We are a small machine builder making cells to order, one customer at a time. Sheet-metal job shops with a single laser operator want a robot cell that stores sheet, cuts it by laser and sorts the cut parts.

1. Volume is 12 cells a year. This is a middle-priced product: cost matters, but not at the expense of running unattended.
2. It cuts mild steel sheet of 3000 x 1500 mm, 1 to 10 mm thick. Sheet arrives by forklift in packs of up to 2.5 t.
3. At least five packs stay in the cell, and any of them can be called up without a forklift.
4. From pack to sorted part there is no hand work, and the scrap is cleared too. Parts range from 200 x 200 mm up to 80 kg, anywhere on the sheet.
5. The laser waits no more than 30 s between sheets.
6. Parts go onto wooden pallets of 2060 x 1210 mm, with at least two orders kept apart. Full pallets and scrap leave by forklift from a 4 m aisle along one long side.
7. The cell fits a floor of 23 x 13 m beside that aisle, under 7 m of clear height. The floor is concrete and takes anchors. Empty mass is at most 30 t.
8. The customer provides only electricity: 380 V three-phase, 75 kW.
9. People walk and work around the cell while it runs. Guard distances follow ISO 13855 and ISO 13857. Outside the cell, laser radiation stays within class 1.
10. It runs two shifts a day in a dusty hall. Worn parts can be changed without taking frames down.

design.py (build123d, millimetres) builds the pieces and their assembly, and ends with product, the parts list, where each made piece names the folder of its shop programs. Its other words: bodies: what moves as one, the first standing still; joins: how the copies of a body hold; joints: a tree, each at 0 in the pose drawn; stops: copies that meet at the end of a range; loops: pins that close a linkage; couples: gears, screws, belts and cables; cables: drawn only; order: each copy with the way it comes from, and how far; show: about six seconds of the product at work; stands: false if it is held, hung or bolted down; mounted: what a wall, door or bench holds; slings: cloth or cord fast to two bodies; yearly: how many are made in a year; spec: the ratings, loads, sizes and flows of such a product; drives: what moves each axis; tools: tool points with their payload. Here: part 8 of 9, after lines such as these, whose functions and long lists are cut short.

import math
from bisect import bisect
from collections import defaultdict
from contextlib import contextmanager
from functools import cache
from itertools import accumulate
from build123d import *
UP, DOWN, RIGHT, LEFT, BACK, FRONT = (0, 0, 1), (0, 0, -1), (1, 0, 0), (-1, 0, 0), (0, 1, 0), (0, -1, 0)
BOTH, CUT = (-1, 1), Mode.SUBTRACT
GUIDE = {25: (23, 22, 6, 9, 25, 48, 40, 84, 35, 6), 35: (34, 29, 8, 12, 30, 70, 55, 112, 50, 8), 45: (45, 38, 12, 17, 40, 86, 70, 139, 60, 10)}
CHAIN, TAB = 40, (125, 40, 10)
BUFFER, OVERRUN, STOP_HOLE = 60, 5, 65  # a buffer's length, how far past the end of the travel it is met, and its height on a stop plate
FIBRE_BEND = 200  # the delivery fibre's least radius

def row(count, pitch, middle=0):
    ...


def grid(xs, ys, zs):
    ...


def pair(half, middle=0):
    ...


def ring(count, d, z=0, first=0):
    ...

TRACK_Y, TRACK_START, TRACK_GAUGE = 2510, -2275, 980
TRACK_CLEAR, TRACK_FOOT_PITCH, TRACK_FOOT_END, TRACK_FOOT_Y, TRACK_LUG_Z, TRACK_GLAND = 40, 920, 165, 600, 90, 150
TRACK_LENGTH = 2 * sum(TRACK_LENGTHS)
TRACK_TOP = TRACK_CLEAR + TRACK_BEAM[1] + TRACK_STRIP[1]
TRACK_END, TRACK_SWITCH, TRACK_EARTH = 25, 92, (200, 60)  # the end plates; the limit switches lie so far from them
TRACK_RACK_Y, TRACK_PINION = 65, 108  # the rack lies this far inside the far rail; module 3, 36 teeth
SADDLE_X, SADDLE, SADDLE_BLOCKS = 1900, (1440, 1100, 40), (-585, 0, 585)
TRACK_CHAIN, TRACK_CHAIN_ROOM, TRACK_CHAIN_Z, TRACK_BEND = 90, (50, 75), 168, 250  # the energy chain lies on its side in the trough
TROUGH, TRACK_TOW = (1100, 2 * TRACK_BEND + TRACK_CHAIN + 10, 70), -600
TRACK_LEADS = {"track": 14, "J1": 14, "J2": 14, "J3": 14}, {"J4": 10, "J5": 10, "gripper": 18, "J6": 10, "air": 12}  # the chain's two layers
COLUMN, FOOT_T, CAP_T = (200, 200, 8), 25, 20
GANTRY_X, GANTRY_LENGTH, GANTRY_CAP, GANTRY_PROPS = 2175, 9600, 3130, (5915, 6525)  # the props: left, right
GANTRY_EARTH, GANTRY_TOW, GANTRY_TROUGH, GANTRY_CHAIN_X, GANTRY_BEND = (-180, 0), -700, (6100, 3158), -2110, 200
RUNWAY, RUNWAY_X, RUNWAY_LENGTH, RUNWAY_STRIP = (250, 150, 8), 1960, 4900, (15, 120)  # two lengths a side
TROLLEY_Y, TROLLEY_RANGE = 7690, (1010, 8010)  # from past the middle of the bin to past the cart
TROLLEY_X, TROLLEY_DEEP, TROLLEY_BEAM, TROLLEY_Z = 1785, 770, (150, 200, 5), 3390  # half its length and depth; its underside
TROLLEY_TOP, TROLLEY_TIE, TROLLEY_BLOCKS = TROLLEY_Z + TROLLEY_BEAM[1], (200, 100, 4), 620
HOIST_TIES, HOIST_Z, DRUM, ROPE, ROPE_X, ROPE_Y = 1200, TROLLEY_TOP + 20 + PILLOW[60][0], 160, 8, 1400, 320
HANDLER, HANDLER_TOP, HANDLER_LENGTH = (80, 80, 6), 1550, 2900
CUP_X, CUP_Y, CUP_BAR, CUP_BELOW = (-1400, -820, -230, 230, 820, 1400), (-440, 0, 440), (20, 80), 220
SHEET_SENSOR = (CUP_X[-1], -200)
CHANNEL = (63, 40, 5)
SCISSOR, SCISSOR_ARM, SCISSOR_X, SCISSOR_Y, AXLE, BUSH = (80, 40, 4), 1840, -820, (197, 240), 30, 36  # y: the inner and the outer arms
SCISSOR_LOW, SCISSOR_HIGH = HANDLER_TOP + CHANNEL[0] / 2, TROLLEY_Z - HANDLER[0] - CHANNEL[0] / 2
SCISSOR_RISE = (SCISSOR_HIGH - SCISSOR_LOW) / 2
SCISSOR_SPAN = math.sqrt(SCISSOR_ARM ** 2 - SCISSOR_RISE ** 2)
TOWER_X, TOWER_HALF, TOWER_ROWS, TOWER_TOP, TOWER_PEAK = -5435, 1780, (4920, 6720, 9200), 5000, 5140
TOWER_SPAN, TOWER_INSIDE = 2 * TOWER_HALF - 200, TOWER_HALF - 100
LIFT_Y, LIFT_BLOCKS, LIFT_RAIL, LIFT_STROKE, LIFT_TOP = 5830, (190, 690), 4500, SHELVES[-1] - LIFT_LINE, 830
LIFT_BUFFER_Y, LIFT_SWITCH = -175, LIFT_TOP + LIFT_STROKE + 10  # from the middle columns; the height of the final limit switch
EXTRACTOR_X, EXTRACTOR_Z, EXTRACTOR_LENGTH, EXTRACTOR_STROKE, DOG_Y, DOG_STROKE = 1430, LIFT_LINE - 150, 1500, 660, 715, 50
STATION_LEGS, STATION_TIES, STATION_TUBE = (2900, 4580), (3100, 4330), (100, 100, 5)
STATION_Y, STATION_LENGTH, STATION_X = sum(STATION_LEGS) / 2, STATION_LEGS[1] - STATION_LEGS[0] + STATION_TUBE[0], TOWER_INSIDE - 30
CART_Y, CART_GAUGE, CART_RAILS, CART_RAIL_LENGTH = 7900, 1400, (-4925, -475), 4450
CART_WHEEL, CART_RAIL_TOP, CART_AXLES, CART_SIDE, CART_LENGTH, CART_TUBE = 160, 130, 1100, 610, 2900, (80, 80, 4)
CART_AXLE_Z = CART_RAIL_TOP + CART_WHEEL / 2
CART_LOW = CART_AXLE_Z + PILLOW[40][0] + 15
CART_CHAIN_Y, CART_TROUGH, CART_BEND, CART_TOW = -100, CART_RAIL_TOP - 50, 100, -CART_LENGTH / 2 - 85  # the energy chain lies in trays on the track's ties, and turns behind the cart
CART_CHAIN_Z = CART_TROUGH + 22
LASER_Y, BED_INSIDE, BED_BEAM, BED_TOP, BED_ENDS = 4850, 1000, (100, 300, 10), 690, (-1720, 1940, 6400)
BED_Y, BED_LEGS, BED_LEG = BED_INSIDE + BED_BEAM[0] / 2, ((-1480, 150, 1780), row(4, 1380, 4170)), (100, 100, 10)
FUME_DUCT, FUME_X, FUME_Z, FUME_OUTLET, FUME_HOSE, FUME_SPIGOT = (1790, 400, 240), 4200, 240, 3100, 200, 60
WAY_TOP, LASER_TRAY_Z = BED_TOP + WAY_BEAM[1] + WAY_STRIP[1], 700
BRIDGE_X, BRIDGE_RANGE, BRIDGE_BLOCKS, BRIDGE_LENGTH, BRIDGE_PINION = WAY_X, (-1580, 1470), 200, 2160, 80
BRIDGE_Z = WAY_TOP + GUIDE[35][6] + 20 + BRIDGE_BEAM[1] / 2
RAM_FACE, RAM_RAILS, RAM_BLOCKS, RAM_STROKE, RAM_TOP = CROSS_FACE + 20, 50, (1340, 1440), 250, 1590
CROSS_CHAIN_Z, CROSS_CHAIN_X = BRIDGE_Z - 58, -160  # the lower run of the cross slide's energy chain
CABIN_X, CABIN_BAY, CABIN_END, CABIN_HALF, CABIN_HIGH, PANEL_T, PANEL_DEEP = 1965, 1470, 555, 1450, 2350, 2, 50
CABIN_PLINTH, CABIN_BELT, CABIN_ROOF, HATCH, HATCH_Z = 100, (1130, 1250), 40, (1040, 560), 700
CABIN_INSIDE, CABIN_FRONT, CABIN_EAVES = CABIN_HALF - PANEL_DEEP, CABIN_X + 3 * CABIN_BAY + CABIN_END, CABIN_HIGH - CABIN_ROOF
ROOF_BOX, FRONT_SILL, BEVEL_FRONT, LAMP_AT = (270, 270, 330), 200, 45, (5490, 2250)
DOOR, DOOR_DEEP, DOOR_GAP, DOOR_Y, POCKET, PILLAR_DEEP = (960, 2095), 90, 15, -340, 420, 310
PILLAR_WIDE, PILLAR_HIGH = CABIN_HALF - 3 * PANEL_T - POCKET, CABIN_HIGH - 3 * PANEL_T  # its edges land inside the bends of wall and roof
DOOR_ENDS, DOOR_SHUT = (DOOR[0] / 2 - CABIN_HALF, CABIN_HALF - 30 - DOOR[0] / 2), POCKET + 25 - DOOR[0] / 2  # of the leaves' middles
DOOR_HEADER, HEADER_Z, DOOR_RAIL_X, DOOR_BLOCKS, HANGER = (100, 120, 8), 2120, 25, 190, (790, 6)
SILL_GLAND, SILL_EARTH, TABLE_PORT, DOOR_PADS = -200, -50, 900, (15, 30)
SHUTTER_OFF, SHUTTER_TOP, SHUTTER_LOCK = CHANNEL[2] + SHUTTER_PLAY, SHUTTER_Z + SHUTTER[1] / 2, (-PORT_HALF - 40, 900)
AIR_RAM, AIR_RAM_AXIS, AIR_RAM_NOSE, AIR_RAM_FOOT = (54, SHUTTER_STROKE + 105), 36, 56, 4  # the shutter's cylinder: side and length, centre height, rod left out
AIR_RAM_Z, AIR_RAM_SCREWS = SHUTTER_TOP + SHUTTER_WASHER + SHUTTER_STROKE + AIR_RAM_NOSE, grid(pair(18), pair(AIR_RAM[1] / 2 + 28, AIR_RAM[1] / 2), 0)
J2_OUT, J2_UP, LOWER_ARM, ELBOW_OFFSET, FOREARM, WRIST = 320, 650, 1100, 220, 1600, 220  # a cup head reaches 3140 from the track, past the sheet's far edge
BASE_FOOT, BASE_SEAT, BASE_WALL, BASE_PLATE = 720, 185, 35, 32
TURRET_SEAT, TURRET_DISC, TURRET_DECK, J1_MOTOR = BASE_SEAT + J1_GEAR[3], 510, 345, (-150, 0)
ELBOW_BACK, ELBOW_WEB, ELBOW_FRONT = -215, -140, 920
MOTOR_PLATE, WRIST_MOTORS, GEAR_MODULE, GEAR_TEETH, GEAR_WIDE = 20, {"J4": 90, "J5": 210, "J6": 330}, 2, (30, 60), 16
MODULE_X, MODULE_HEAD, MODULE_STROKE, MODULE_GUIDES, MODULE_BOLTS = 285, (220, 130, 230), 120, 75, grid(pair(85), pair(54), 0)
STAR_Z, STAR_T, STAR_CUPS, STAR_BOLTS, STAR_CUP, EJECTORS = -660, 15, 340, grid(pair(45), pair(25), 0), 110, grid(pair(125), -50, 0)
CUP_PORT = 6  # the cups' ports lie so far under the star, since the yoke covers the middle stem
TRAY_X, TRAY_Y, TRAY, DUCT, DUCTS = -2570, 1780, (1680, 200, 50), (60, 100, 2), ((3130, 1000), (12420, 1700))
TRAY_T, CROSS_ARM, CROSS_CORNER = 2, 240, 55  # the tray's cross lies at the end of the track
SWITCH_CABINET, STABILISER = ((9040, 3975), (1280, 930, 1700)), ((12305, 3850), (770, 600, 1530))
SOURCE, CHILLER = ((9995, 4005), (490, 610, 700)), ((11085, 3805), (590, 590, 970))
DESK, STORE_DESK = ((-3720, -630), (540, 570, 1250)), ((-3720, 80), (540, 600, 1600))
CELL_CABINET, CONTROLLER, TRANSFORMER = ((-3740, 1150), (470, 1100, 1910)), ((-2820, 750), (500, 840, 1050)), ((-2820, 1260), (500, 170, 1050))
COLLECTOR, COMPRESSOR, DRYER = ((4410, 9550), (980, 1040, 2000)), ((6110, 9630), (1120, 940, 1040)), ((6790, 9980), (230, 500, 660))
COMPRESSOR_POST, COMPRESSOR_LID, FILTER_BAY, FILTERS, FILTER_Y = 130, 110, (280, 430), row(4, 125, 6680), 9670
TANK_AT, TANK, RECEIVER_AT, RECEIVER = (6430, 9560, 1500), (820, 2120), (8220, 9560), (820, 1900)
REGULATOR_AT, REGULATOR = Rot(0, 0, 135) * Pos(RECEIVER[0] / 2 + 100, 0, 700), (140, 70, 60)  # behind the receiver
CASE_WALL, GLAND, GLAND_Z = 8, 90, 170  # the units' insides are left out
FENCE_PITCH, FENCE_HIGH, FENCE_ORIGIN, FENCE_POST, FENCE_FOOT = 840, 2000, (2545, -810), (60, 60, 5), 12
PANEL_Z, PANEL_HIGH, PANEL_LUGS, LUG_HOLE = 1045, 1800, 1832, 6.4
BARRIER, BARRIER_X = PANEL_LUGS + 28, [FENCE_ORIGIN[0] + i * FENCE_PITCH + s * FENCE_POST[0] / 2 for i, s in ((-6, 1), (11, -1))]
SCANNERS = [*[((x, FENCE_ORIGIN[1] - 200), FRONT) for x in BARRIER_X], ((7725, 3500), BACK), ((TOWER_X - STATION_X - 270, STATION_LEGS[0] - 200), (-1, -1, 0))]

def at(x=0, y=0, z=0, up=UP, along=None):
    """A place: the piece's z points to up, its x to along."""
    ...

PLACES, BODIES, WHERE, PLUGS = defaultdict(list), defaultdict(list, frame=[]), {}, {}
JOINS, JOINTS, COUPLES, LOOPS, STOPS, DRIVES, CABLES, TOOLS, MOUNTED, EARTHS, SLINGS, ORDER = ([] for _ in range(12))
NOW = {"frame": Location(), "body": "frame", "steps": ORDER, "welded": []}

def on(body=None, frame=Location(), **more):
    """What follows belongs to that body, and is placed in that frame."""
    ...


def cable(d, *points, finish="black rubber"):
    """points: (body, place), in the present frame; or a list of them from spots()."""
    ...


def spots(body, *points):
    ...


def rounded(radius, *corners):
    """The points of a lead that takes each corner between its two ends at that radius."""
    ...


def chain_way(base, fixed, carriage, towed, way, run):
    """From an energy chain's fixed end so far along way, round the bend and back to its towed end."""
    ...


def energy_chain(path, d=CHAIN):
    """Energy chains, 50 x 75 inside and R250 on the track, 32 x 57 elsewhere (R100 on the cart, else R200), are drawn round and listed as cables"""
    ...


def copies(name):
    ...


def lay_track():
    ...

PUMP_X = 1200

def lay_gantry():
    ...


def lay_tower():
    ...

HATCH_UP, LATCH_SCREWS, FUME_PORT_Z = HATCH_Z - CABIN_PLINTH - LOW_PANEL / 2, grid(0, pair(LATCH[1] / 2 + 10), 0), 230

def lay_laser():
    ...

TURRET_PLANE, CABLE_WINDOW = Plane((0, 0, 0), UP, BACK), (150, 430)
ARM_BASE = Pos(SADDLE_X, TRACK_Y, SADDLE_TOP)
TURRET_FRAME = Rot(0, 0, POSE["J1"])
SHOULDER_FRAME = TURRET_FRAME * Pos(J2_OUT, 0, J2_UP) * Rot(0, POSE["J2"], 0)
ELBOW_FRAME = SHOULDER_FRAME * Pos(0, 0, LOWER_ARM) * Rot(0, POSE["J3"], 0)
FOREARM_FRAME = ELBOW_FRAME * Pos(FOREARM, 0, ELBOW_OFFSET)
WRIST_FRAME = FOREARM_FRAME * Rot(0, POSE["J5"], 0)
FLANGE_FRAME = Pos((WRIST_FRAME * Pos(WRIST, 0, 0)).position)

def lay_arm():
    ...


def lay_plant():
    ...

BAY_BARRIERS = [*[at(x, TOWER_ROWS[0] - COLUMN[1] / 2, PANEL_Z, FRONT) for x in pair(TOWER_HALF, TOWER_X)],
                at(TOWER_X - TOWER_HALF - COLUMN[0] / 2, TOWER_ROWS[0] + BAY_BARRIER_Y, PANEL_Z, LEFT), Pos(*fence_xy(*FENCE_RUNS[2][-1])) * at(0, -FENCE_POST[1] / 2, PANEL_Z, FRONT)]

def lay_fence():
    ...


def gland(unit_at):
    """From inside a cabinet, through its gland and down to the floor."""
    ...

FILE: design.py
def lay_cables():
    def floor(*points):
        return spots("frame", *[(x, y, 20) for x, y in points])

    front_y, back_y = TRACK_Y + 710, LASER_Y + CABIN_HALF + 30
    mains, chilled = gland(SWITCH_CABINET), gland(CHILLER)
    cable(32, gland(STABILISER), floor((12200, 4560), (9300, 4560)), mains[::-1])
    cable(16, mains, floor((10900, 4520)), gland(CHILLER)[::-1])
    cable(16, mains, floor((9800, 4500)), ("frame", (SOURCE[0][0], 4400, 300), (SOURCE[0][0], 4400, 600), (SOURCE[0][0], 4310, 630)))
    for x in pair(20, 10150):  # the source's water, out and back
        cable(19, chilled, ("frame", (x + 350, 4400, 300), (x, 4400, 600), (x, 4310, 630)), finish="#2a4ad0 plastic")
    cable(24, mains, floor((7800, 4560), (7600, 4300), (7300, front_y), (TRAY_X + 200, front_y)), ("frame", (TRAY_X + 90, front_y - 40, 90), (TRAY_X, front_y - 250, 25), (TRAY_X - 30, TRACK_Y + 60, 25), (TRAY_X - CROSS_ARM, TRACK_Y - 30, 25), (-3500, 2250, 20)), gland(CELL_CABINET)[::-1])
    for unit_at in (DESK, STORE_DESK):
        cable(10, gland(unit_at), floor((-3410, unit_at[0][1] + 370), (-3410, 1760)), gland(CELL_CABINET)[::-1])
    cable(16, gland(CELL_CABINET), floor((-3500, 1860), (-3150, 1860), (-2750, 1550)), gland(TRANSFORMER)[::-1])
    cable(16, ("frame", (*TRANSFORMER[0], GLAND_Z), (TRANSFORMER[0][0], TRANSFORMER[0][1] - 200, GLAND_Z)))
    for unit_at in (COLLECTOR, COMPRESSOR):
        cable(16, mains, floor((7700, 4700), (7500, back_y), (3895, back_y + 60), (3895, 10200), (unit_at[0][0] - 100, 10200)), gland(unit_at)[::-1])
    cable(10, gland(COMPRESSOR), floor((6300, 10420)), gland(DRYER)[::-1])

    # Air: compressor, tank, dryer, receiver; from there to the cutting head, and through the receiver's regulator to the handling.
    receiver, x = spots("frame", (*RECEIVER_AT, 290), (*RECEIVER_AT, 120)), TANK_AT[0] + TANK[1] / 2 + 20
    port = spots("frame", (x, *TANK_AT[1:]), (x + 40, TANK_AT[1] + 60, 1420), (x - 100, 9800, 1130), (x - 500, 9860, 950))
    cable(19, ("frame", (FILTERS[-1], FILTER_Y, 640), (FILTERS[-1], FILTER_Y + 40, 780)), port[::-1], finish="#b9c0dc plastic")
    cable(19, port, ("frame", (DRYER[0][0], 10000, 780), (DRYER[0][0], 10000, DRYER[1][2])), finish="#b9c0dc plastic")
    cable(19, gland(DRYER), floor((7200, 10350), (8000, 9650)), receiver[::-1], finish="#b9c0dc plastic")
    main = receiver + floor((7900, 9700), (7000, 10480), (3870, 10480), (3870, back_y + 150))
    gas = main + floor((4000, back_y + 30), (7150, back_y), (7250, back_y - 150), (7500, LASER_Y + SILL_GLAND))
    with on(frame=Pos(*RECEIVER_AT, 0) * REGULATOR_AT * Pos(REGULATOR[0] / 2, 0, 0)):
        air = spots("frame", (0, 0, 0), (45, 0, -20), (65, 0, -65), (65, 0, -615), (130, 0, -680))
    air += main[3:] + floor((3740, back_y), (TRAY_X + 150, back_y))
    air += spots("frame", (TRAY_X + 60, 6100, 120), (TRAY_X + 60, 5900, 20), (TRAY_X + 60, 4750, 20))
    cable(12, air, finish="#b9c0dc plastic")

    # The shutter's air and its two leads come along the cabin's far side, and are clipped to the rear wall.
    corner = floor((CABIN_X, back_y))
    feed = mains + floor((7700, 4700), (7500, back_y)) + corner
    with on(frame=at(CABIN_X - PANEL_DEEP, LASER_Y, 0, LEFT, FRONT)):
        u, valve = 70 - CABIN_INSIDE, (-AIR_RAM[0] / 2 - 20, AIR_RAM_Z + AIR_RAM[1] - 60, AIR_RAM_AXIS)
        climb = spots("frame", (-CABIN_HALF - 10, 30, 30), (u - 30, 80, 30), (u, 200, 10))
        for d, source, v, finish in ((8, corner, valve[1] + 20, "#b9c0dc plastic"), (5, feed, valve[1] - 20, "black rubber")):
            cable(d, source, climb, ("frame", *rounded(60, (u, 200, 10), (u, v, 10), (valve[0] - 200, v, 10))[1:], (valve[0] - 60, v, valve[2]), (valve[0], v, valve[2])), finish=finish)
        (x, y), over = SHUTTER_LOCK, CHANNEL[0] + 25
        cable(5, feed, climb, ("frame", (u, y - 150, 10), (u + 20, y - 30, over - 20), (x - 90, y, over), (x - 20, y, over), (x, y, CHANNEL[0] - CHANNEL[2])))

    # Robot: its leads lie side by side in the track's trough and energy chain, rise loose through J1, and follow the links in a sleeve.
    x, y = CONTROLLER[0]
    outlet = spots("frame", (x + 200, y, GLAND_Z), (x + 330, y, GLAND_Z), (x + 380, 1400, 30), (TRAY_X, 1760, 25), (TRAY_X, TRACK_Y - 300, 25), (TRACK_START - 120, TRACK_Y, TRACK_GLAND), (TRACK_START + 200, TRACK_Y, TRACK_GLAND))
    gripper_air = air[-1:] + floor((TRAY_X + 60, TRACK_Y + 260)) + spots("frame", (TRAY_X + 80, TRACK_Y + 120, 110))
    with on(frame=Pos(0, TRACK_Y, TRACK_CHAIN_Z)):
        fixed, lanes = TRACK_START + TRACK_LENGTH / 2 + TRACK_TOW, {}

        def track_way(radius, up):
            return chain_way("frame", (fixed, radius, up), "track carriage", (SADDLE_X + TRACK_TOW - TAB[1] / 2, -radius, up), RIGHT, 2400)

        energy_chain(track_way(TRACK_BEND, 0), TRACK_CHAIN)
        for radius, layer in zip(row(2, TRACK_CHAIN_ROOM[0] / 2, TRACK_BEND), TRACK_LEADS):
            for (name, d), up in zip(layer.items(), row(len(layer), TRACK_CHAIN_ROOM[1] / len(layer))):
                lying = grid([TRACK_START + 500, fixed - 300], TRACK_BEND - 140 + 20 * len(lanes), -35)
                lanes[name] = d, spots("frame", *lying) + track_way(radius, up)
    with on(frame=ARM_BASE):
        harness = spots("track carriage", (-700, -225, -155), (-755, -130, -135))
        cable(lanes["track"][0], outlet, lanes.pop("track")[1], harness, ("track carriage", (-785, 0, -115), (-790, 80, -50), (-790, 120, 120)), PLUGS["track pinion"])
        harness += spots("track carriage", (-700, -30, -115), (-600, 0, -110), (-250, 0, -110), (0, 0, -40), (0, 0, BASE_SEAT))
        with on(frame=TURRET_FRAME):
            junction = spots("turret", (CABLE_WINDOW[0], 170, CABLE_WINDOW[1] + 20))
            harness += spots("turret", (0, 0, TURRET_SEAT + 50), (70, 0, 420), (CABLE_WINDOW[0], 40, CABLE_WINDOW[1]))
            air_d, air_lane = lanes.pop("air")
            for d, lane in lanes.values():
                cable(d, outlet, lane, harness, junction)
            cable(14, junction, ("turret", (-50, 170, 520), (-260, 130, 530)), PLUGS["J1 rotor"])
            cable(14, junction, ("turret", (130, 240, 520)), PLUGS["J2 rotor"])
            riser = junction + spots("turret", (20, 150, 640), (-130, 60, 850), (-60, -80, 1050))  # a free loop for J2
        with on(frame=SHOULDER_FRAME):
            riser += spots("lower arm", (-190, -150, 400), (-170, -160, 750))
        with on(frame=ELBOW_FRAME):
            elbow = spots("elbow", (-270, 0, -20))
            riser += spots("elbow", (-380, -120, -350), (-480, -70, -210), (-400, -30, -70))  # a free loop for J3
            cable(38, riser, elbow)
            cable(14, elbow, ("elbow", (-220, 180, -10)), PLUGS["J3 rotor"])
            for axis in WRIST_MOTORS:
                side = (NOW["frame"].inverse() * Pos(*PLUGS[axis + " rotor"][0][1])).position
                cable(10, elbow, ("elbow", (side.X + 30, math.copysign(200, side.Y), 90)), PLUGS[axis + " rotor"])
            hose = elbow + spots("elbow", (-360, 110, -250), (-270, 230, -350), (-190, 230, -150))  # the wrist draws its hose from this loop
            hose += spots("elbow", (-170, 170, 130), (100, 150, ELBOW_OFFSET), (ELBOW_FRONT - 120, 115, ELBOW_OFFSET + 70), (ELBOW_FRONT, 120, ELBOW_OFFSET + 110))
        with on(frame=FOREARM_FRAME):
            hose += spots("forearm", (-480, 40, 110), (-200, 0, 115), (0, 0, 140), (75, 0, 120))
        with on(frame=WRIST_FRAME):
            hose += spots("wrist", (0, 0, 135), (130, 0, 140))
        with on(frame=FLANGE_FRAME):
            hose += spots("gripper", (60, -150, 10), (0, -140, -40), (0, -110, -40))
            cable(18, hose)
            cable(air_d, gripper_air, outlet[5:], air_lane, harness, riser, hose, finish="#b9c0dc plastic")  # on the arm it runs inside the sleeves
            for s, body, (x, y, _) in zip(BOTH, ("left cup head", "right cup head"), EJECTORS):
                cable(8, ("gripper", (0, -110, -110), (x / 2, -125, -160), (x, -100, -210), (x, y - 25, -210)), finish="#2a4ad0 plastic")
                cable(6, ("gripper", (0, -110, -110), (x, -125, -100), (s * MODULE_X, -110, -60), (s * MODULE_X, -MODULE_HEAD[1] / 2, -60)), finish="#2a4ad0 plastic")
                # The middle cup is a zone of its own, for parts down to 150 x 150.
                zones = [(-6, -145, 90), (-6, -155, -5), (0, -120, -15), (0, -60, 0), (0, -15, 0)], [(6, -145, 90), (6, -155, -5), (40, -135, -15), *ring(6, STAR_CUPS - 38, 0, 300)]
                for port, zone in zip(pair(10, x), zones):
                    cable(8, ("gripper", (port, y, -240), (port + s * 40, y - 30, -350)), (body, *[(s * MODULE_X + u, v, STAR_Z - STAR_T - CUP_PORT + w) for u, v, w in zone]), finish="#2a4ad0 plastic")
    for x, s in ((TRACK_START, -1), (TRACK_START + TRACK_LENGTH, 1)):
        u, v = x - s * TRACK_SWITCH, TRACK_Y - TRACK_GAUGE / 2 + TRACK_RACK_Y
        beside = grid([u - s * 30, TRACK_START + 150][:1 + (s > 0)], TRACK_Y - TROUGH[1] / 2 - 50, 125)  # on the ties, outside the trough
        cable(5, ("frame", (u, v, TRACK_TOP - 18), (u, v + 8, 175), *beside, (TRACK_START + 100, TRACK_Y - 60, TRACK_GLAND), (TRACK_START + 30, TRACK_Y, TRACK_GLAND)), outlet[-2::-1])
    y, duct = FENCE_ORIGIN[1], DUCTS[1][0]
    ways = (floor((BARRIER_X[0], y + 150), (-3000, -330), (-3500, -330)) + gland(DESK)[::-1],
            floor((BARRIER_X[1], y + 150), (duct, -100), (duct, 3340), (12200, 3480), (11860, 3540), (11860, 4500), (9300, 4520)) + mains[::-1])
    scanners = [spots("frame", *[(at(*xy, 0, UP, way) * Pos(*p)).position for p in ((-30, 56, 110), (-30, 90, 100), (-45, 115, 25))]) for xy, way in SCANNERS]
    for x, way, scanner in zip(BARRIER_X, ways, scanners):
        cable(5, ("frame", (x, y, PANEL_Z - BARRIER / 2)), way)
        cable(5, scanner, floor((x + 110, y), (x + 90, y + 130)), way)
    cable(5, scanners[2], floor((7640, 3700), (7660, 4300), (7800, 4560)), mains[::-1])

    # Handling: from the cell cabinet along the floor tray, and up the columns.
    trunk = gland(CELL_CABINET) + spots("frame", (-3530, 2280, 20), (TRAY_X - CROSS_ARM, TRACK_Y + 10, 25), (TRAY_X - 80, TRACK_Y + 80, 25), (TRAY_X - 50, TRACK_Y + CROSS_ARM, 25), (TRAY_X - 50, 4500, 25))
    with on(frame=Pos(0, TROLLEY_Y, 0)):
        front, low = -TROLLEY_DEEP - 22, TROLLEY_Z - 40
        fixed = (GANTRY_CHAIN_X, sum(TROLLEY_RANGE) / 2 + GANTRY_TOW - TROLLEY_Y, GANTRY_TROUGH[1] + 22)
        carriage = energy_chain(chain_way("frame", fixed, "gantry carriage", (GANTRY_CHAIN_X, GANTRY_TOW - TAB[1] / 2, fixed[2] + 2 * GANTRY_BEND), BACK, 3500))
        carriage += spots("gantry carriage", (-RUNWAY_X - 110, front - 40, TROLLEY_TOP - 10), (-RUNWAY_X, front, TROLLEY_TOP - 10), (-700, front, TROLLEY_TOP - 10))
        under = carriage[-1:] + spots("gantry carriage", (-620, front, TROLLEY_Z + 60), (-580, front, low), (-500, -600, low), (-100, -500, low))
        handler = spots("handler", (1050, -420, HANDLER_TOP + 150))
        cable(14, carriage[-1:], ("gantry carriage", (-100, front - 40, TROLLEY_TOP + 100)), PLUGS["travel shaft"])
        cable(14, under, ("gantry carriage", (0, -420, TROLLEY_Z + 70), (0, 280, TROLLEY_Z + 70), (4, 345, TROLLEY_Z + 160)), PLUGS["hoist shaft"])
        # The handler's lead is clipped on an upper and a lower scissor arm, with a loop round each pivot.
        on_top, beside, knee, waist = -SCISSOR_Y[0], -SCISSOR_Y[1] - 35, SCISSOR_X + SCISSOR_SPAN, SCISSOR_LOW + SCISSOR_RISE
        upper = [(SCISSOR_X + k * SCISSOR_SPAN, on_top, SCISSOR_HIGH - k * SCISSOR_RISE + 58) for k in (0.15, 0.9)]
        lower = [(SCISSOR_X + k * SCISSOR_SPAN, beside, SCISSOR_LOW + k * SCISSOR_RISE + 30) for k in (0.85, 0.15)]  # over the middle pivot's screw
        cable(18, under[2:3], ("gantry carriage", (SCISSOR_X + 100, -480, SCISSOR_HIGH), (SCISSOR_X + 110, -ROPE_Y, SCISSOR_HIGH)), ("upper inner arms", *upper, (knee + 110, -SCISSOR_Y[1], waist + 40)),
              ("lower outer arms", (knee + 60, beside, waist - 90), *lower), ("handler", (SCISSOR_X + 40, -350, HANDLER_TOP + 90), (SCISSOR_X + 140, -430, HANDLER_TOP + 30), *grid([-400, 850], -345, HANDLER_TOP + 10)), handler)
        u, v = SHEET_SENSOR
        cable(5, handler, ("handler", (u - 80, -400, HANDLER_TOP + 80), (u - 60, v - 40, HANDLER_TOP + 60), (u, v, HANDLER_TOP + 10), (u, v, HANDLER_TOP - HANDLER[1] + 22)))
        cable(10, handler, PLUGS["near fork pinion"])
        cable(10, handler, ("handler", (1040, 400, HANDLER_TOP + 260), (900, 520, HANDLER_TOP + 150)), PLUGS["far fork pinion"])
        cable(10, handler, ("handler", (PUMP_X - 80, -150, HANDLER_TOP + 130)))
        ports = HANDLER_TOP - HANDLER[1] + 26
        cable(19, ("handler", (PUMP_X - 85, 120, HANDLER_TOP + 100), (1040, 40, ports + 60), (1000, 40, ports - 15.5)), finish="#b9c0dc plastic")
        cable(19, ("handler", *grid(pair(CUP_X[-1] + 55), 40, ports - 15.5)), finish="#b9c0dc plastic")
        for u in CUP_X:
            side = u + math.copysign(55, u)
            half = [(u, CUP_Y[2], ports), (side, CUP_Y[2] - 10, ports - 6), (side, CUP_Y[2] - 50, ports - 55), (side, 60, ports - 55)]
            cable(8, ("handler", *[(a, -b, c) for a, b, c in half], (side, 0, ports), *half[::-1]), finish="#b9c0dc plastic")
    x, y = -GANTRY_X - 125, GANTRY_PROPS[0]
    cable(24, trunk, ("frame", (TRAY_X - 50, y - 300, 25), (x - 170, y - 100, 120), (x, y, 400), (x, y, GANTRY_CAP - 200), (x - 30, y, GANTRY_CAP + 20), (x + 40, y - 150, GANTRY_CAP + 110), (x + 85, y - 350, GANTRY_CAP + 45), (x + 85, 3700, GANTRY_CAP + 45)), carriage)
    x, y = TOWER_X + TOWER_HALF + 70, TOWER_ROWS[0] + 115
    foot = trunk + spots("frame", (TRAY_X - 120, 4650, 90), (-2900, 4720, 30), (x + 185, 4720, 50), (x + 70, y + 10, 100), (x, y, 300))
    cable(18, foot, ("frame", (x, y, 4650), (x - 10, y + 80, 4740), (x - 300, y + 300, 4740), (TOWER_X + 500, 5900, 4740)), PLUGS["lift shaft"])
    cross = STATION_LEGS[1] - 180  # the guards' leads cross the floor under the station
    right, left = foot[:-3], foot[:-3] + floor((-3200, cross), (TOWER_X - TOWER_HALF, cross))
    outside = left + floor((TOWER_X - TOWER_HALF - 240, cross + 200))
    for where, way in zip(BAY_BARRIERS, (left + floor(*[(TOWER_X - TOWER_HALF - 90, y) for y in (cross + 20, cross + 250)]), foot[:-2], outside, outside + floor((TOWER_X - TOWER_HALF - 260, TOWER_ROWS[1] - 300)))):
        cable(5, way, ("frame", *[(where * Pos(0, 0, out)).position - (0, 0, BARRIER / 2 + down) for out, down in ((70, 70), (15, 35), (2, 0))]))
    cable(5, left, floor((TOWER_X - TOWER_HALF - 70, cross - 100), (TOWER_X - TOWER_HALF - 70, STATION_LEGS[0] - 130)), scanners[3][::-1])
    u, v = TOWER_X + TOWER_INSIDE, TOWER_ROWS[0] + COLUMN[1] / 2 + STOP_HOLE
    cable(5, foot, ("frame", (x, y, LIFT_SWITCH + 40), (x - 50, y - 5, LIFT_SWITCH + 80), (u - 20, y, LIFT_SWITCH + 80), (u - 35, v, LIFT_SWITCH + 15), (u + 2, v, LIFT_SWITCH)))
    inside = TOWER_HALF - 35
    lift = spots("lift", (x + 30, 5500, 700), (TOWER_X + inside, 5620, 600), (TOWER_X + inside, 5620, 330))
    sling = foot[-1:] + spots("frame", (x, y, 2650), (x + 30, y + 150, 2750)) + lift
    cable(16, sling)
    cable(10, lift[-1:], PLUGS["right extractor pinion"])
    cable(10, lift[-1:], ("lift", *grid(pair(inside, TOWER_X)[::-1], LIFT_Y - 580, 240), (TOWER_X - inside, 5620, 330)), PLUGS["left extractor pinion"])
    dogs = [(TOWER_X + u * (EXTRACTOR_X - 98), LIFT_Y + v * DOG_Y, EXTRACTOR_Z - 2) for u, v in ((1, -1), (1, 1), (-1, 1), (-1, -1))]
    loop = [(dogs[0][0] - u, v, z) for u, v, z in ((20, 5400, 270), (120, 5620, 290), (260, 5660, 310), (320, 5420, 320))]  # slack for the extractor's stroke
    cable(8, air[-1:], foot[-5:-1], sling, ("lift", (TOWER_X + inside - 150, 5450, 270), *loop), ("extractor", *dogs))
    pins = [spots("frame", (TOWER_X + s * 1530, STATION_Y + 50, 560), (TOWER_X + s * 1560, STATION_Y + 200, 660), (TOWER_X + s * 1560, STATION_TIES[1] + 50, 650)) for s in BOTH]
    cable(8, foot[-3:-2], ("frame", (x, STATION_LEGS[1] + 110, 80), (TOWER_X + 1600, STATION_LEGS[1] + 90, 120), (TOWER_X + 1560, STATION_LEGS[1], 300), (TOWER_X + 1560, STATION_LEGS[1], 600)), pins[1][::-1])
    cable(8, pins[1][-1:], pins[0][::-1])
    with on(frame=Pos(TOWER_X, CART_Y + CART_CHAIN_Y, 0)):  # past its energy chain, the cart's lead is clipped under two ties, over the axle
        cart = energy_chain(chain_way("frame", (CART_TOW - TOWER_X / 2, 0, CART_CHAIN_Z), "cart", (CART_TOW, 0, CART_CHAIN_Z + 2 * CART_BEND), LEFT, 2860))
        cart += spots("cart", *grid([-CART_LENGTH / 2, -CART_AXLES, -850], 0, CART_LOW - 10), (-780, 150, CART_AXLE_Z + 20))
    cable(12, trunk, ("frame", (TRAY_X - 50, 6200, 25)), floor((-2400, 6420), (1500, 6420), (1550, 6900), (1900, 7000)), ("frame", (1900, CART_Y + CART_CHAIN_Y, CART_CHAIN_Z)), cart, PLUGS["cart drive axle"])

    # Laser: through the cabin's sill, and along the bed.
    with on(frame=Pos(0, LASER_Y, 0)):
        entry = mains + spots("frame", (7500, SILL_GLAND, 20), *grid([7200, 7050, 6930, 6850, 6750], SILL_GLAND, CABIN_PLINTH / 2))
        cable(12, entry, ("frame", (6500, 0, 440), (6300, 170, 440)), PLUGS["shuttle shaft"])
        pillar, behind = (CABIN_FRONT + PILLAR_DEEP - 50, POCKET + PILLAR_WIDE / 2), CABIN_FRONT - DOOR_HEADER[1] - 60
        branch = spots("frame", (behind, 1380, 60), (behind, 1380, HEADER_Z))
        foot_x = CABIN_FRONT + FRONT_SILL + 10
        cable(8, entry[:-5], ("frame", (foot_x + 40, 100, 20), (foot_x, POCKET - 100, 20), (foot_x, POCKET + 60, 20), (*pillar, 400), (*pillar, PILLAR_HIGH / 2 - 50), (pillar[0] + 50, pillar[1], PILLAR_HIGH / 2)))
        for s, shut in zip(BOTH, (DOOR_ENDS[0], DOOR_SHUT)):
            lock = (CABIN_FRONT - DOOR_HEADER[1] / 2 - s * DOOR_RAIL_X, shut + 20, HEADER_Z + s * (DOOR_HEADER[0] / 2 + 4))
            way = [(behind + 50, lock[1] + 60, HEADER_Z), (behind + 55, lock[1] + 60, lock[2])] if s > 0 else [(behind + 55, 1385, lock[2]), (lock[0], 1385, lock[2])]
            cable(5, entry[-1:], branch, ("frame", *way, lock))
        cable(5, branch[-1:], ("frame", (LAMP_AT[0], 1380, LAMP_AT[1] - 20), (LAMP_AT[0], CABIN_HALF - PANEL_T, LAMP_AT[1] - 20)))
        tray_y, tow_x, back = BED_Y + 200, BRIDGE_X - 150, BRIDGE_X + CROSS_CHAIN_X
        low, high, sill_z = LASER_TRAY_Z + 22, CROSS_CHAIN_Z + 2 * FIBRE_BEND, CABIN_PLINTH / 2
        riser = [(6700, 1340, 30), (tow_x - 600, 1340, 30), (tow_x - 600, 1340, low + 150), (tow_x - 60, tray_y, low), (tow_x, tray_y, low)]
        way = spots("frame", *rounded(FIBRE_BEND, (CABIN_FRONT, SILL_GLAND, sill_z), (6700, SILL_GLAND, sill_z), *riser)[1:-1])
        towed = (tow_x, tray_y, low + 2 * FIBRE_BEND)
        way += energy_chain(chain_way("frame", riser[-1], "laser bridge", towed, RIGHT, 1350))
        turn = [(tow_x - 340, *towed[1:]), (back, 600, BRIDGE_Z + 20), (back, 200, CROSS_CHAIN_Z), (back, 0, CROSS_CHAIN_Z)]
        bridge = spots("laser bridge", *rounded(FIBRE_BEND, towed, *turn)[1:-1])
        cable(20, entry[:-2], way, bridge)
        cable(10, bridge[1:2], ("laser bridge", (tow_x, tray_y, 1400)), PLUGS["far bridge pinion"])
        cable(10, bridge[2:3], ("laser bridge", (BRIDGE_X - 125, 880, BRIDGE_Z + 60), (BRIDGE_X - 108, 800, BRIDGE_Z + 60), (BRIDGE_X - 108, -1000, BRIDGE_Z + 60), (BRIDGE_X - 60, -1040, 1400), (BRIDGE_X + 90, -1060, 1420)), PLUGS["near bridge pinion"])
        bridge += energy_chain(chain_way("laser bridge", turn[-1], "cross slide", (back, 0, high), FRONT, 640))
        slide = spots("cross slide", (back, 110, high + 30), (BRIDGE_X - 60, 150, 1650))
        cable(10, bridge[2:], slide, ("cross slide", (BRIDGE_X - 20, -90, 1640)), PLUGS["cross pinion"])
        slide = slide[1:]
        cable(8, slide, PLUGS["ball screw"])
        head = BRIDGE_X + RAM_FACE + GUIDE[25][6] + 60
        fibre = spots("frame", (SOURCE[0][0] - 100, 4310 - LASER_Y, 630), (SOURCE[0][0] - 200, -250, 300), (9000, -150, 20))
        arch = rounded(FIBRE_BEND, (back, 0, high), (back, 240, high), (back, 240, 2100), (head, 0, 2100), (head, 0, 1540))  # it sinks with the ram
        over = entry[len(mains) + 1:-2] + way + bridge + spots("cross slide", *arch[1:-1])
        cable(12, fibre, over, ("laser ram", (head, 0, 1540)), finish="#d8b400 plastic")
        water = chilled + floor((10700, SILL_GLAND), (7500, SILL_GLAND))
        for d, feed, z, finish in ((10, gas, 1150, "#b9c0dc plastic"), (6, water, 1400, "#2a4ad0 plastic"), (6, water, 1370, "#2a4ad0 plastic"), (6, slide, 1300, "black rubber")):
            drop = spots("laser ram", (head + 20, 90, 1560), (head + 20, 80, z + 20), (head + 20, 42, z))
            cable(d, feed, over if feed is not slide else over[-2:], drop, finish=finish)  # cutting air, water out and back, the head's control
        # Fume: from the duct under the table, through the far wall, to the collector; fresh air comes in through the roof.
        low, wall = FUME_HOSE / 2, CABIN_HALF - PANEL_T / 2
        cable(FUME_HOSE, ("frame", *[(FUME_OUTLET, y, z) for y, z in ((0, FUME_Z - FUME_SPIGOT), (60, low + 15), (250, low), (1050, low), (1250, FUME_PORT_Z), (wall - FUME_SPIGOT, FUME_PORT_Z))]), finish="#d2d2d2 plastic")
        outside = spots("frame", (FUME_OUTLET, wall + FUME_SPIGOT, FUME_PORT_Z), (FUME_OUTLET, wall + 250, FUME_PORT_Z), (FUME_OUTLET, wall + 600, low))
    (x, y), (long, _, _) = COLLECTOR
    cable(FUME_HOSE, outside, ("frame", *[(x - long / 2 - u, y - v, z) for u, v, z in ((170, 1800, low), (170, 500, low), (300, 200, 220), (220, 0, 300), (FUME_SPIGOT, 0, 300))]), finish="#f4f4f4 plastic")

    # Earth: a lead from the nearer cabinet's bar to each frame.
    ways = (UP, RIGHT, UP, LEFT, RIGHT, UP)
    bed, cabin, tower, near_end, far_end, gantry = (spots("frame", Vector(p) + Vector(way) * 35, p) for p, way in zip(EARTHS, ways))
    over_tray = [spots("frame", (TRAY_X + 90, y, 90)) for y in (2260, 5780)]
    leads = ((entry, floor((6500, LASER_Y - 900)), bed), (mains, floor((7500, LASER_Y + SILL_EARTH)), cabin), (foot[:-2], tower), (trunk, floor((TRAY_X - 50, 5600)), over_tray[1], gantry),
             (outlet[:5], over_tray[0], near_end), (mains, floor((11860, 4500), (11860, 3400), (12200, 3260)), ("frame", (12335, 3150, 120), (12340, 2800, 120)), far_end))
    for lead in leads:
        cable(6, *lead, finish="#9ac81e plastic")


if __name__ == "__main__":
    lay_laser()
    lay_tower()
    lay_track()
    lay_arm()
    lay_gantry()
    lay_plant()
    lay_fence()
    lay_cables()
    assembly = Compound(children=[
        *copies("Bed foot"),  # Bed foot
        *copies("Bed leg"),  # Bed leg
        *copies("Bed tie"),  # Bed tie
        *copies("Outer bed beam"),  # Outer bed beam
        *copies("Inner bed beam"),  # Inner bed beam
        *copies("Slag pan"),  # Slag pan
        *copies("Fume duct floor"),  # Fume duct floor
        *copies("Fume duct"),  # Fume duct
        *copies("Fume spigot"),  # Fume spigot
        *copies("Bed skirt"),  # Bed skirt
        *copies("Table channel"),  # Table channel
        *copies("Table angle"),  # Table angle
        *copies("Way beam"),  # Way beam
        *copies("Way strip"),  # Way strip
        *copies("Floor tray"),  # Floor tray
        *copies("Way stop"),  # Way stop
        *copies("Cap screw M8x20"),  # Cap screw M8x20
        *copies("Table stop"),  # Table stop
        *copies("Bed end beam"),  # Bed end beam
        *copies("Bearing pad 40"),  # Bearing pad 40
        *copies("Travel motor plate"),  # Travel motor plate
        *copies("Pillow block 40"),  # Pillow block 40
        *copies("Bearing insert 40"),  # Bearing insert 40
        *copies("Cap screw M12x30"),  # Cap screw M12x30
        *copies("Small gearmotor"),  # Small gearmotor
        *copies("Small gearmotor sleeve"),  # Small gearmotor sleeve
        *copies("Shuttle shaft"),  # Shuttle shaft
        *copies("Shuttle sprocket"),  # Shuttle sprocket
        *copies("Set screw"),  # Set screw
        *copies("Upper table side"),  # Upper table side
        *copies("Table tie"),  # Table tie
        *copies("Slat bearer"),  # Slat bearer
        *copies("Chain lug"),  # Chain lug
        *copies("Table roller"),  # Table roller
        *copies("Slat"),  # Slat
        *copies("Lower table side"),  # Lower table side
        *copies("Shuttle idler"),  # Shuttle idler
        *copies("Way rail"),  # Way rail
        *copies("Guide block 35"),  # Guide block 35
        *copies("Cap screw M8x30"),  # Cap screw M8x30
        *copies("Way rack"),  # Way rack
        *copies("Cap screw M8x25"),  # Cap screw M8x25
        *copies("Bridge truck"),  # Bridge truck
        *copies("Bridge beam"),  # Bridge beam
        *copies("Flat tab"),  # Flat tab
        *copies("Cap screw M8x35"),  # Cap screw M8x35
        *copies("Bridge servo"),  # Bridge servo
        *copies("Bridge servo shaft"),  # Bridge servo shaft
        *copies("Bridge pinion"),  # Bridge pinion
        *copies("Cross rail"),  # Cross rail
        *copies("Guide block 25"),  # Guide block 25
        *copies("Cap screw M6x20"),  # Cap screw M6x20
        *copies("Cross rack"),  # Cross rack
        *copies("Cross slide"),  # Cross slide
        *copies("Cross motor plate"),  # Cross motor plate
        *copies("Ram motor plate"),  # Ram motor plate
        *copies("Cap screw M6x30"),  # Cap screw M6x30
        *copies("Cross servo"),  # Cross servo
        *copies("Cross servo shaft"),  # Cross servo shaft
        *copies("Small pinion"),  # Small pinion
        *copies("Ram rail"),  # Ram rail
        *copies("Ball screw"),  # Ball screw
        *copies("Ball nut"),  # Ball nut
        *copies("Fixed bearing"),  # Fixed bearing
        *copies("Ram servo"),  # Ram servo
        *copies("Ram servo shaft"),  # Ram servo shaft
        *copies("Cap screw M5x20"),  # Cap screw M5x20
        *copies("Ram plate"),  # Ram plate
        *copies("Cutting head"),  # Cutting head
        *copies("Way bellows"),  # Way bellows
        *copies("Cap screw M6x12"),  # Cap screw M6x12
        *copies("Cross bellows"),  # Cross bellows
        *copies("Cabin sill"),  # Cabin sill
        *copies("Rear cabin post"),  # Rear cabin post
        *copies("Cabin front sill"),  # Cabin front sill
        *copies("Sill bush"),  # Sill bush
        *copies("Rivet nut"),  # Rivet nut
        *copies("Hatch panel"),  # Hatch panel
        *copies("Cabin belt"),  # Cabin belt
        *copies("Wall panel"),  # Wall panel
        *copies("End wall panel"),  # End wall panel
        *copies("Hatch"),  # Hatch
        *copies("Latch housing"),  # Latch housing
        *copies("Latch cam"),  # Latch cam
        *copies("Cap screw M4x12"),  # Cap screw M4x12
        *copies("Hinge base"),  # Hinge base
        *copies("Hinge leaf"),  # Hinge leaf
        *copies("Rear side panel"),  # Rear side panel
        *copies("Fume port panel"),  # Fume port panel
        *copies("Rear panel"),  # Rear panel
        *copies("Port apron"),  # Port apron
        *copies("Port shutter"),  # Port shutter
        *copies("Shutter cylinder"),  # Shutter cylinder
        *copies("Shutter rod"),  # Shutter rod
        *copies("Eaves bar"),  # Eaves bar
        *copies("Door header"),  # Door header
        *copies("Door lock"),  # Door lock
        *copies("Fork rail"),  # Fork rail
        *copies("Door stop"),  # Door stop
        *copies("Door buffer"),  # Door buffer
        *copies("End door"),  # End door
        *copies("Door grip"),  # Door grip
        *copies("Cap screw M6x16"),  # Cap screw M6x16
        *copies("Door hanger"),  # Door hanger
        *copies("Door"),  # Door
        *copies("Door window"),  # Door window
        *copies("Nut m4"),  # Nut m4
        *copies("Pull handle"),  # Pull handle
        *copies("Console pillar"),  # Console pillar
        *copies("Console bush"),  # Console bush
        *copies("Console"),  # Console
        *copies("Roof panel"),  # Roof panel
        *copies("Vent roof panel"),  # Vent roof panel
        *copies("End roof panel"),  # End roof panel
        *copies("Fume elbow"),  # Fume elbow
        *copies("Inlet hood"),  # Inlet hood
        *copies("Signal lamp"),  # Signal lamp
        *copies("Cart track foot"),  # Cart track foot
        *copies("Cart track beam"),  # Cart track beam
        *copies("Cart track tie"),  # Cart track tie
        *copies("Cart track stringer"),  # Cart track stringer
        *copies("Cart rail"),  # Cart rail
        *copies("Cart stop"),  # Cart stop
        *copies("Buffer"),  # Buffer
        *copies("Cart sill"),  # Cart sill
        *copies("Cart tie"),  # Cart tie
        *copies("Cart post"),  # Cart post
        *copies("Cart end panel"),  # Cart end panel
        *copies("Cart top"),  # Cart top
        *copies("Cart bearer"),  # Cart bearer
        *copies("Runner"),  # Runner
        *copies("Cart axle"),  # Cart axle
        *copies("Wheel key"),  # Wheel key
        *copies("Cart wheel"),  # Cart wheel
        *copies("Cart side panel"),  # Cart side panel
        *copies("Cart trim"),  # Cart trim
        *copies("Cart stile"),  # Cart stile
        *copies("Cart bracket"),  # Cart bracket
        *copies("Tower foot"),  # Tower foot
        *copies("Tower column"),  # Tower column
        *copies("Tower back column"),  # Tower back column
        *copies("Back column cap"),  # Back column cap
        *copies("Tower beam"),  # Tower beam
        *copies("Bay beam"),  # Bay beam
        *copies("Rack beam"),  # Rack beam
        *copies("Rack post"),  # Rack post
        *copies("Tower screen"),  # Tower screen
        *copies("Shelf runner"),  # Shelf runner
        *copies("Stub runner"),  # Stub runner
        *copies("Splice plate"),  # Splice plate
        *copies("Lift strip"),  # Lift strip
        *copies("Column collar"),  # Column collar
        *copies("Chain guard"),  # Chain guard
        *copies("Bearing pad 60"),  # Bearing pad 60
        *copies("Idler plate"),  # Idler plate
        *copies("Lift motor plate"),  # Lift motor plate
        *copies("Bay joist"),  # Bay joist
        *copies("Rack joist"),  # Rack joist
        *copies("Post bracket"),  # Post bracket
        *copies("Rear deck"),  # Rear deck
        *copies("Front deck"),  # Front deck
        *copies("Side deck"),  # Side deck
        *copies("Railing post"),  # Railing post
        *copies("Railing bar"),  # Railing bar
        *copies("Kick plate"),  # Kick plate
        *copies("Rear rail"),  # Rear rail
        *copies("Corner kick plate"),  # Corner kick plate
        *copies("Deck cover"),  # Deck cover
        *copies("Ladder bracket"),  # Ladder bracket
        *copies("Ladder stile"),  # Ladder stile
        *copies("Ladder rung"),  # Ladder rung
        *copies("Ladder hoop"),  # Ladder hoop
        *copies("Exit rail"),  # Exit rail
        *copies("Exit post"),  # Exit post
        *copies("Cage bar"),  # Cage bar
        *copies("Lift idler"),  # Lift idler
        *copies("Lift rail"),  # Lift rail
        *copies("Guide block 45"),  # Guide block 45
        *copies("Cap screw M12x40"),  # Cap screw M12x40
        *copies("Pillow block 60"),  # Pillow block 60
        *copies("Bearing insert 60"),  # Bearing insert 60
        *copies("Cap screw M16x40"),  # Cap screw M16x40
        *copies("Lift gearmotor"),  # Lift gearmotor
        *copies("Lift gearmotor sleeve"),  # Lift gearmotor sleeve
        *copies("Lift shaft"),  # Lift shaft
        *copies("Lift sprocket"),  # Lift sprocket
        *copies("Cassette side"),  # Cassette side
        *copies("Cassette tie"),  # Cassette tie
        *copies("Catch bar"),  # Catch bar
        *copies("Cassette nose"),  # Cassette nose
        *copies("Slide strip"),  # Slide strip
        *copies("Next sheet"),  # Next sheet
        *copies("Lift beam"),  # Lift beam
        *copies("Lift cheek"),  # Lift cheek
        *copies("Lift back plate"),  # Lift back plate
        *copies("Chain anchor"),  # Chain anchor
        *copies("Extractor shelf"),  # Extractor shelf
        *copies("Extractor motor plate"),  # Extractor motor plate
        *copies("Lift outrigger"),  # Lift outrigger
        *copies("Extractor beam"),  # Extractor beam
        *copies("Extractor tie"),  # Extractor tie
        *copies("Extractor rail"),  # Extractor rail
        *copies("Extractor rack"),  # Extractor rack
        *copies("Dog cylinder"),  # Dog cylinder
        *copies("Dog pin"),  # Dog pin
        *copies("Extractor servo"),  # Extractor servo
        *copies("Extractor servo shaft"),  # Extractor servo shaft
        *copies("Cap screw M10x35"),  # Cap screw M10x35
        *copies("Station foot"),  # Station foot
        *copies("Station leg"),  # Station leg
        *copies("Station side"),  # Station side
        *copies("Station tie"),  # Station tie
        *copies("Station runner"),  # Station runner
        *copies("Pin bracket"),  # Pin bracket
        *copies("Pin cylinder"),  # Pin cylinder
        *copies("Locating pin"),  # Locating pin
        *copies("Track beam short"),  # Track beam short
        *copies("Track tie"),  # Track tie
        *copies("Track strip short"),  # Track strip short
        *copies("Track lug"),  # Track lug
        *copies("Cable trough"),  # Cable trough
        *copies("Track end plate"),  # Track end plate
        *copies("Levelling foot"),  # Levelling foot
        *copies("Limit switch"),  # Limit switch
        *copies("Track bush"),  # Track bush
        *copies("Track beam long"),  # Track beam long
        *copies("Track strip long"),  # Track strip long
        *copies("Track rail"),  # Track rail
        *copies("Track rack"),  # Track rack
        *copies("Track buffer"),  # Track buffer
        *copies("Track carriage"),  # Track carriage
        *copies("Cap screw M10x55"),  # Cap screw M10x55
        *copies("Track motor"),  # Track motor
        *copies("Track motor shaft"),  # Track motor shaft
        *copies("Track pinion"),  # Track pinion
        *copies("Arm base"),  # Arm base
        *copies("Turret"),  # Turret
        *copies("J1 reducer case"),  # J1 reducer case
        *copies("J1 reducer output"),  # J1 reducer output
        *copies("Cap screw M12x50"),  # Cap screw M12x50
        *copies("Cap screw M16x60"),  # Cap screw M16x60
        *copies("Arm servo"),  # Arm servo
        *copies("Arm servo rotor"),  # Arm servo rotor
        *copies("J1 input gear"),  # J1 input gear
        *copies("J2 reducer case"),  # J2 reducer case
        *copies("J2 reducer output"),  # J2 reducer output
        *copies("J2 input gear"),  # J2 input gear
        *copies("Balancer bracket"),  # Balancer bracket
        *copies("Rear balancer pin"),  # Rear balancer pin
        *copies("Balancer cylinder"),  # Balancer cylinder
        *copies("Balancer rod"),  # Balancer rod
        *copies("Pin washer"),  # Pin washer
        *copies("Cap screw M10x20"),  # Cap screw M10x20
        *copies("Lower arm"),  # Lower arm
        *copies("Crank pin"),  # Crank pin
        *copies("Elbow housing"),  # Elbow housing
        *copies("J2 cover"),  # J2 cover
        *copies("Wrist root"),  # Wrist root
        *copies("Quill"),  # Quill
        *copies("J5 bearing outer"),  # J5 bearing outer
        *copies("J5 bearing inner"),  # J5 bearing inner
        *copies("J4 reducer case"),  # J4 reducer case
        *copies("J4 reducer output"),  # J4 reducer output
        *copies("J4 input gear"),  # J4 input gear
        *copies("J4 bearing outer"),  # J4 bearing outer
        *copies("J4 bearing inner"),  # J4 bearing inner
        *copies("J4 tube"),  # J4 tube
        *copies("J4 gear"),  # J4 gear
        *copies("J5 tube bush"),  # J5 tube bush
        *copies("J5 tube"),  # J5 tube
        *copies("J6 shaft bush"),  # J6 shaft bush
        *copies("J5 gear"),  # J5 gear
        *copies("Hollow bevel gear"),  # Hollow bevel gear
        *copies("J6 shaft"),  # J6 shaft
        *copies("Steady bush"),  # Steady bush
        *copies("J6 gear"),  # J6 gear
        *copies("Bevel gear"),  # Bevel gear
        *copies("Wrist motor plate"),  # Wrist motor plate
        *copies("J6 bearing outer"),  # J6 bearing outer
        *copies("J6 bearing inner"),  # J6 bearing inner
        *copies("Wrist servo"),  # Wrist servo
        *copies("Wrist servo rotor"),  # Wrist servo rotor
        *copies("Wrist pinion"),  # Wrist pinion
        *copies("Wrist body"),  # Wrist body
        *copies("Wrist bearing outer"),  # Wrist bearing outer
        *copies("Wrist bearing inner"),  # Wrist bearing inner
        *copies("J5 reducer case"),  # J5 reducer case
        *copies("J5 reducer output"),  # J5 reducer output
        *copies("J6 reducer case"),  # J6 reducer case
        *copies("J6 reducer output"),  # J6 reducer output
        *copies("J6 input gear"),  # J6 input gear
        *copies("Tool flange"),  # Tool flange
        *copies("Bearing cartridge"),  # Bearing cartridge
        *copies("Cartridge bearing outer"),  # Cartridge bearing outer
        *copies("Cartridge bearing inner"),  # Cartridge bearing inner
        *copies("Cross shaft"),  # Cross shaft
        *copies("Wrist pulley"),  # Wrist pulley
        *copies("J5 input gear"),  # J5 input gear
        *copies("J5 belt"),  # J5 belt
        *copies("Belt tensioner"),  # Belt tensioner
        *copies("Belt cover"),  # Belt cover
        *copies("J6 belt"),  # J6 belt
        *copies("Cap screw M20x65"),  # Cap screw M20x65
        *copies("Tool changer"),  # Tool changer
        *copies("Gripper beam"),  # Gripper beam
        *copies("Ejector"),  # Ejector
        *copies("Gripper cylinder"),  # Gripper cylinder
        *copies("Gripper yoke"),  # Gripper yoke
        *copies("Cup star"),  # Cup star
        *copies("Gripper cup"),  # Gripper cup
        *copies("Gantry foot"),  # Gantry foot
        *copies("Gantry column"),  # Gantry column
        *copies("Foot gusset"),  # Foot gusset
        *copies("Column cap"),  # Column cap
        *copies("Knee gusset"),  # Knee gusset
        *copies("Runway"),  # Runway
        *copies("Runway strip"),  # Runway strip
        *copies("Rack strip"),  # Rack strip
        *copies("Stop plate"),  # Stop plate
        *copies("Runway rail"),  # Runway rail
        *copies("Runway rack"),  # Runway rack
        *copies("Portal beam"),  # Portal beam
        *copies("Portal knee"),  # Portal knee
        *copies("Portal leg"),  # Portal leg
        *copies("Portal flange"),  # Portal flange
        *copies("Carriage beam"),  # Carriage beam
        *copies("Hoist tie"),  # Hoist tie
        *copies("Hoist motor bearer"),  # Hoist motor bearer
        *copies("Hoist motor plate"),  # Hoist motor plate
        *copies("Scissor bearer"),  # Scissor bearer
        *copies("Roller channel"),  # Roller channel
        *copies("Upper scissor lug"),  # Upper scissor lug
        *copies("Carriage truck"),  # Carriage truck
        *copies("Truck web"),  # Truck web
        *copies("Truck side"),  # Truck side
        *copies("Carriage deck"),  # Carriage deck
        *copies("Travel shaft"),  # Travel shaft
        *copies("Travel pinion"),  # Travel pinion
        *copies("Hoist gearmotor"),  # Hoist gearmotor
        *copies("Hoist gearmotor sleeve"),  # Hoist gearmotor sleeve
        *copies("Hoist shaft"),  # Hoist shaft
        *copies("Rope drum"),  # Rope drum
        *copies("Rope sheave"),  # Rope sheave
        *copies("Hood end"),  # Hood end
        *copies("Carriage hood"),  # Carriage hood
        *copies("Outer hood"),  # Outer hood
        *copies("Upper scissor arm"),  # Upper scissor arm
        *copies("Scissor brace"),  # Scissor brace
        *copies("Scissor bush"),  # Scissor bush
        *copies("Lower scissor arm"),  # Lower scissor arm
        *copies("Outer scissor arm"),  # Outer scissor arm
        *copies("Scissor axle"),  # Scissor axle
        *copies("Roller axle"),  # Roller axle
        *copies("Scissor roller"),  # Scissor roller
        *copies("Handler beam"),  # Handler beam
        *copies("Handler tie"),  # Handler tie
        *copies("Cup bar"),  # Cup bar
        *copies("Long cup bar"),  # Long cup bar
        *copies("Handler stringer"),  # Handler stringer
        *copies("Stripper"),  # Stripper
        *copies("Lower scissor lug"),  # Lower scissor lug
        *copies("Rope eye"),  # Rope eye

        *copies("Fork pad"),  # Fork pad
        *copies("Fork motor plate"),  # Fork motor plate
        *copies("Fork bar"),  # Fork bar
        *copies("Fork comb"),  # Fork comb
        *copies("Fork post"),  # Fork post
        *copies("Fork arm"),  # Fork arm
        *copies("Loader cup"),  # Loader cup
        *copies("Sheet sensor"),  # Sheet sensor
        *copies("Nut m16"),  # Nut m16
        *copies("Vacuum pump"),  # Vacuum pump
        *copies("Bin skid"),  # Bin skid
        *copies("Bin floor"),  # Bin floor
        *copies("Bin side"),  # Bin side
        *copies("Bin end"),  # Bin end
        *copies("Pallet"),  # Pallet
        *copies("Tray cross"),  # Tray cross
        *copies("Short floor duct"),  # Short floor duct
        *copies("Long floor duct"),  # Long floor duct
        *copies("Switch cabinet"),  # Switch cabinet
        *copies("Stabiliser"),  # Stabiliser
        *copies("Laser source"),  # Laser source
        *copies("Chiller"),  # Chiller
        *copies("Desk"),  # Desk
        *copies("Store desk"),  # Store desk
        *copies("Cell cabinet"),  # Cell cabinet
        *copies("Robot controller"),  # Robot controller
        *copies("Transformer"),  # Transformer
        *copies("Dust collector"),  # Dust collector
        *copies("Compressor"),  # Compressor
        *copies("Air dryer"),  # Air dryer
        *copies("Air receiver"),  # Air receiver
        *copies("Air tank"),  # Air tank
        *copies("Fence foot"),  # Fence foot
        *copies("Fence post"),  # Fence post
        *copies("Fence panel"),  # Fence panel
        *copies("Narrow fence panel"),  # Narrow fence panel
        *copies("Light barrier"),  # Light barrier
        *copies("Safety scanner"),  # Safety scanner
    ])

product = {
    "name": "Laser cutting and sorting robot cell",
    "yearly": 12,
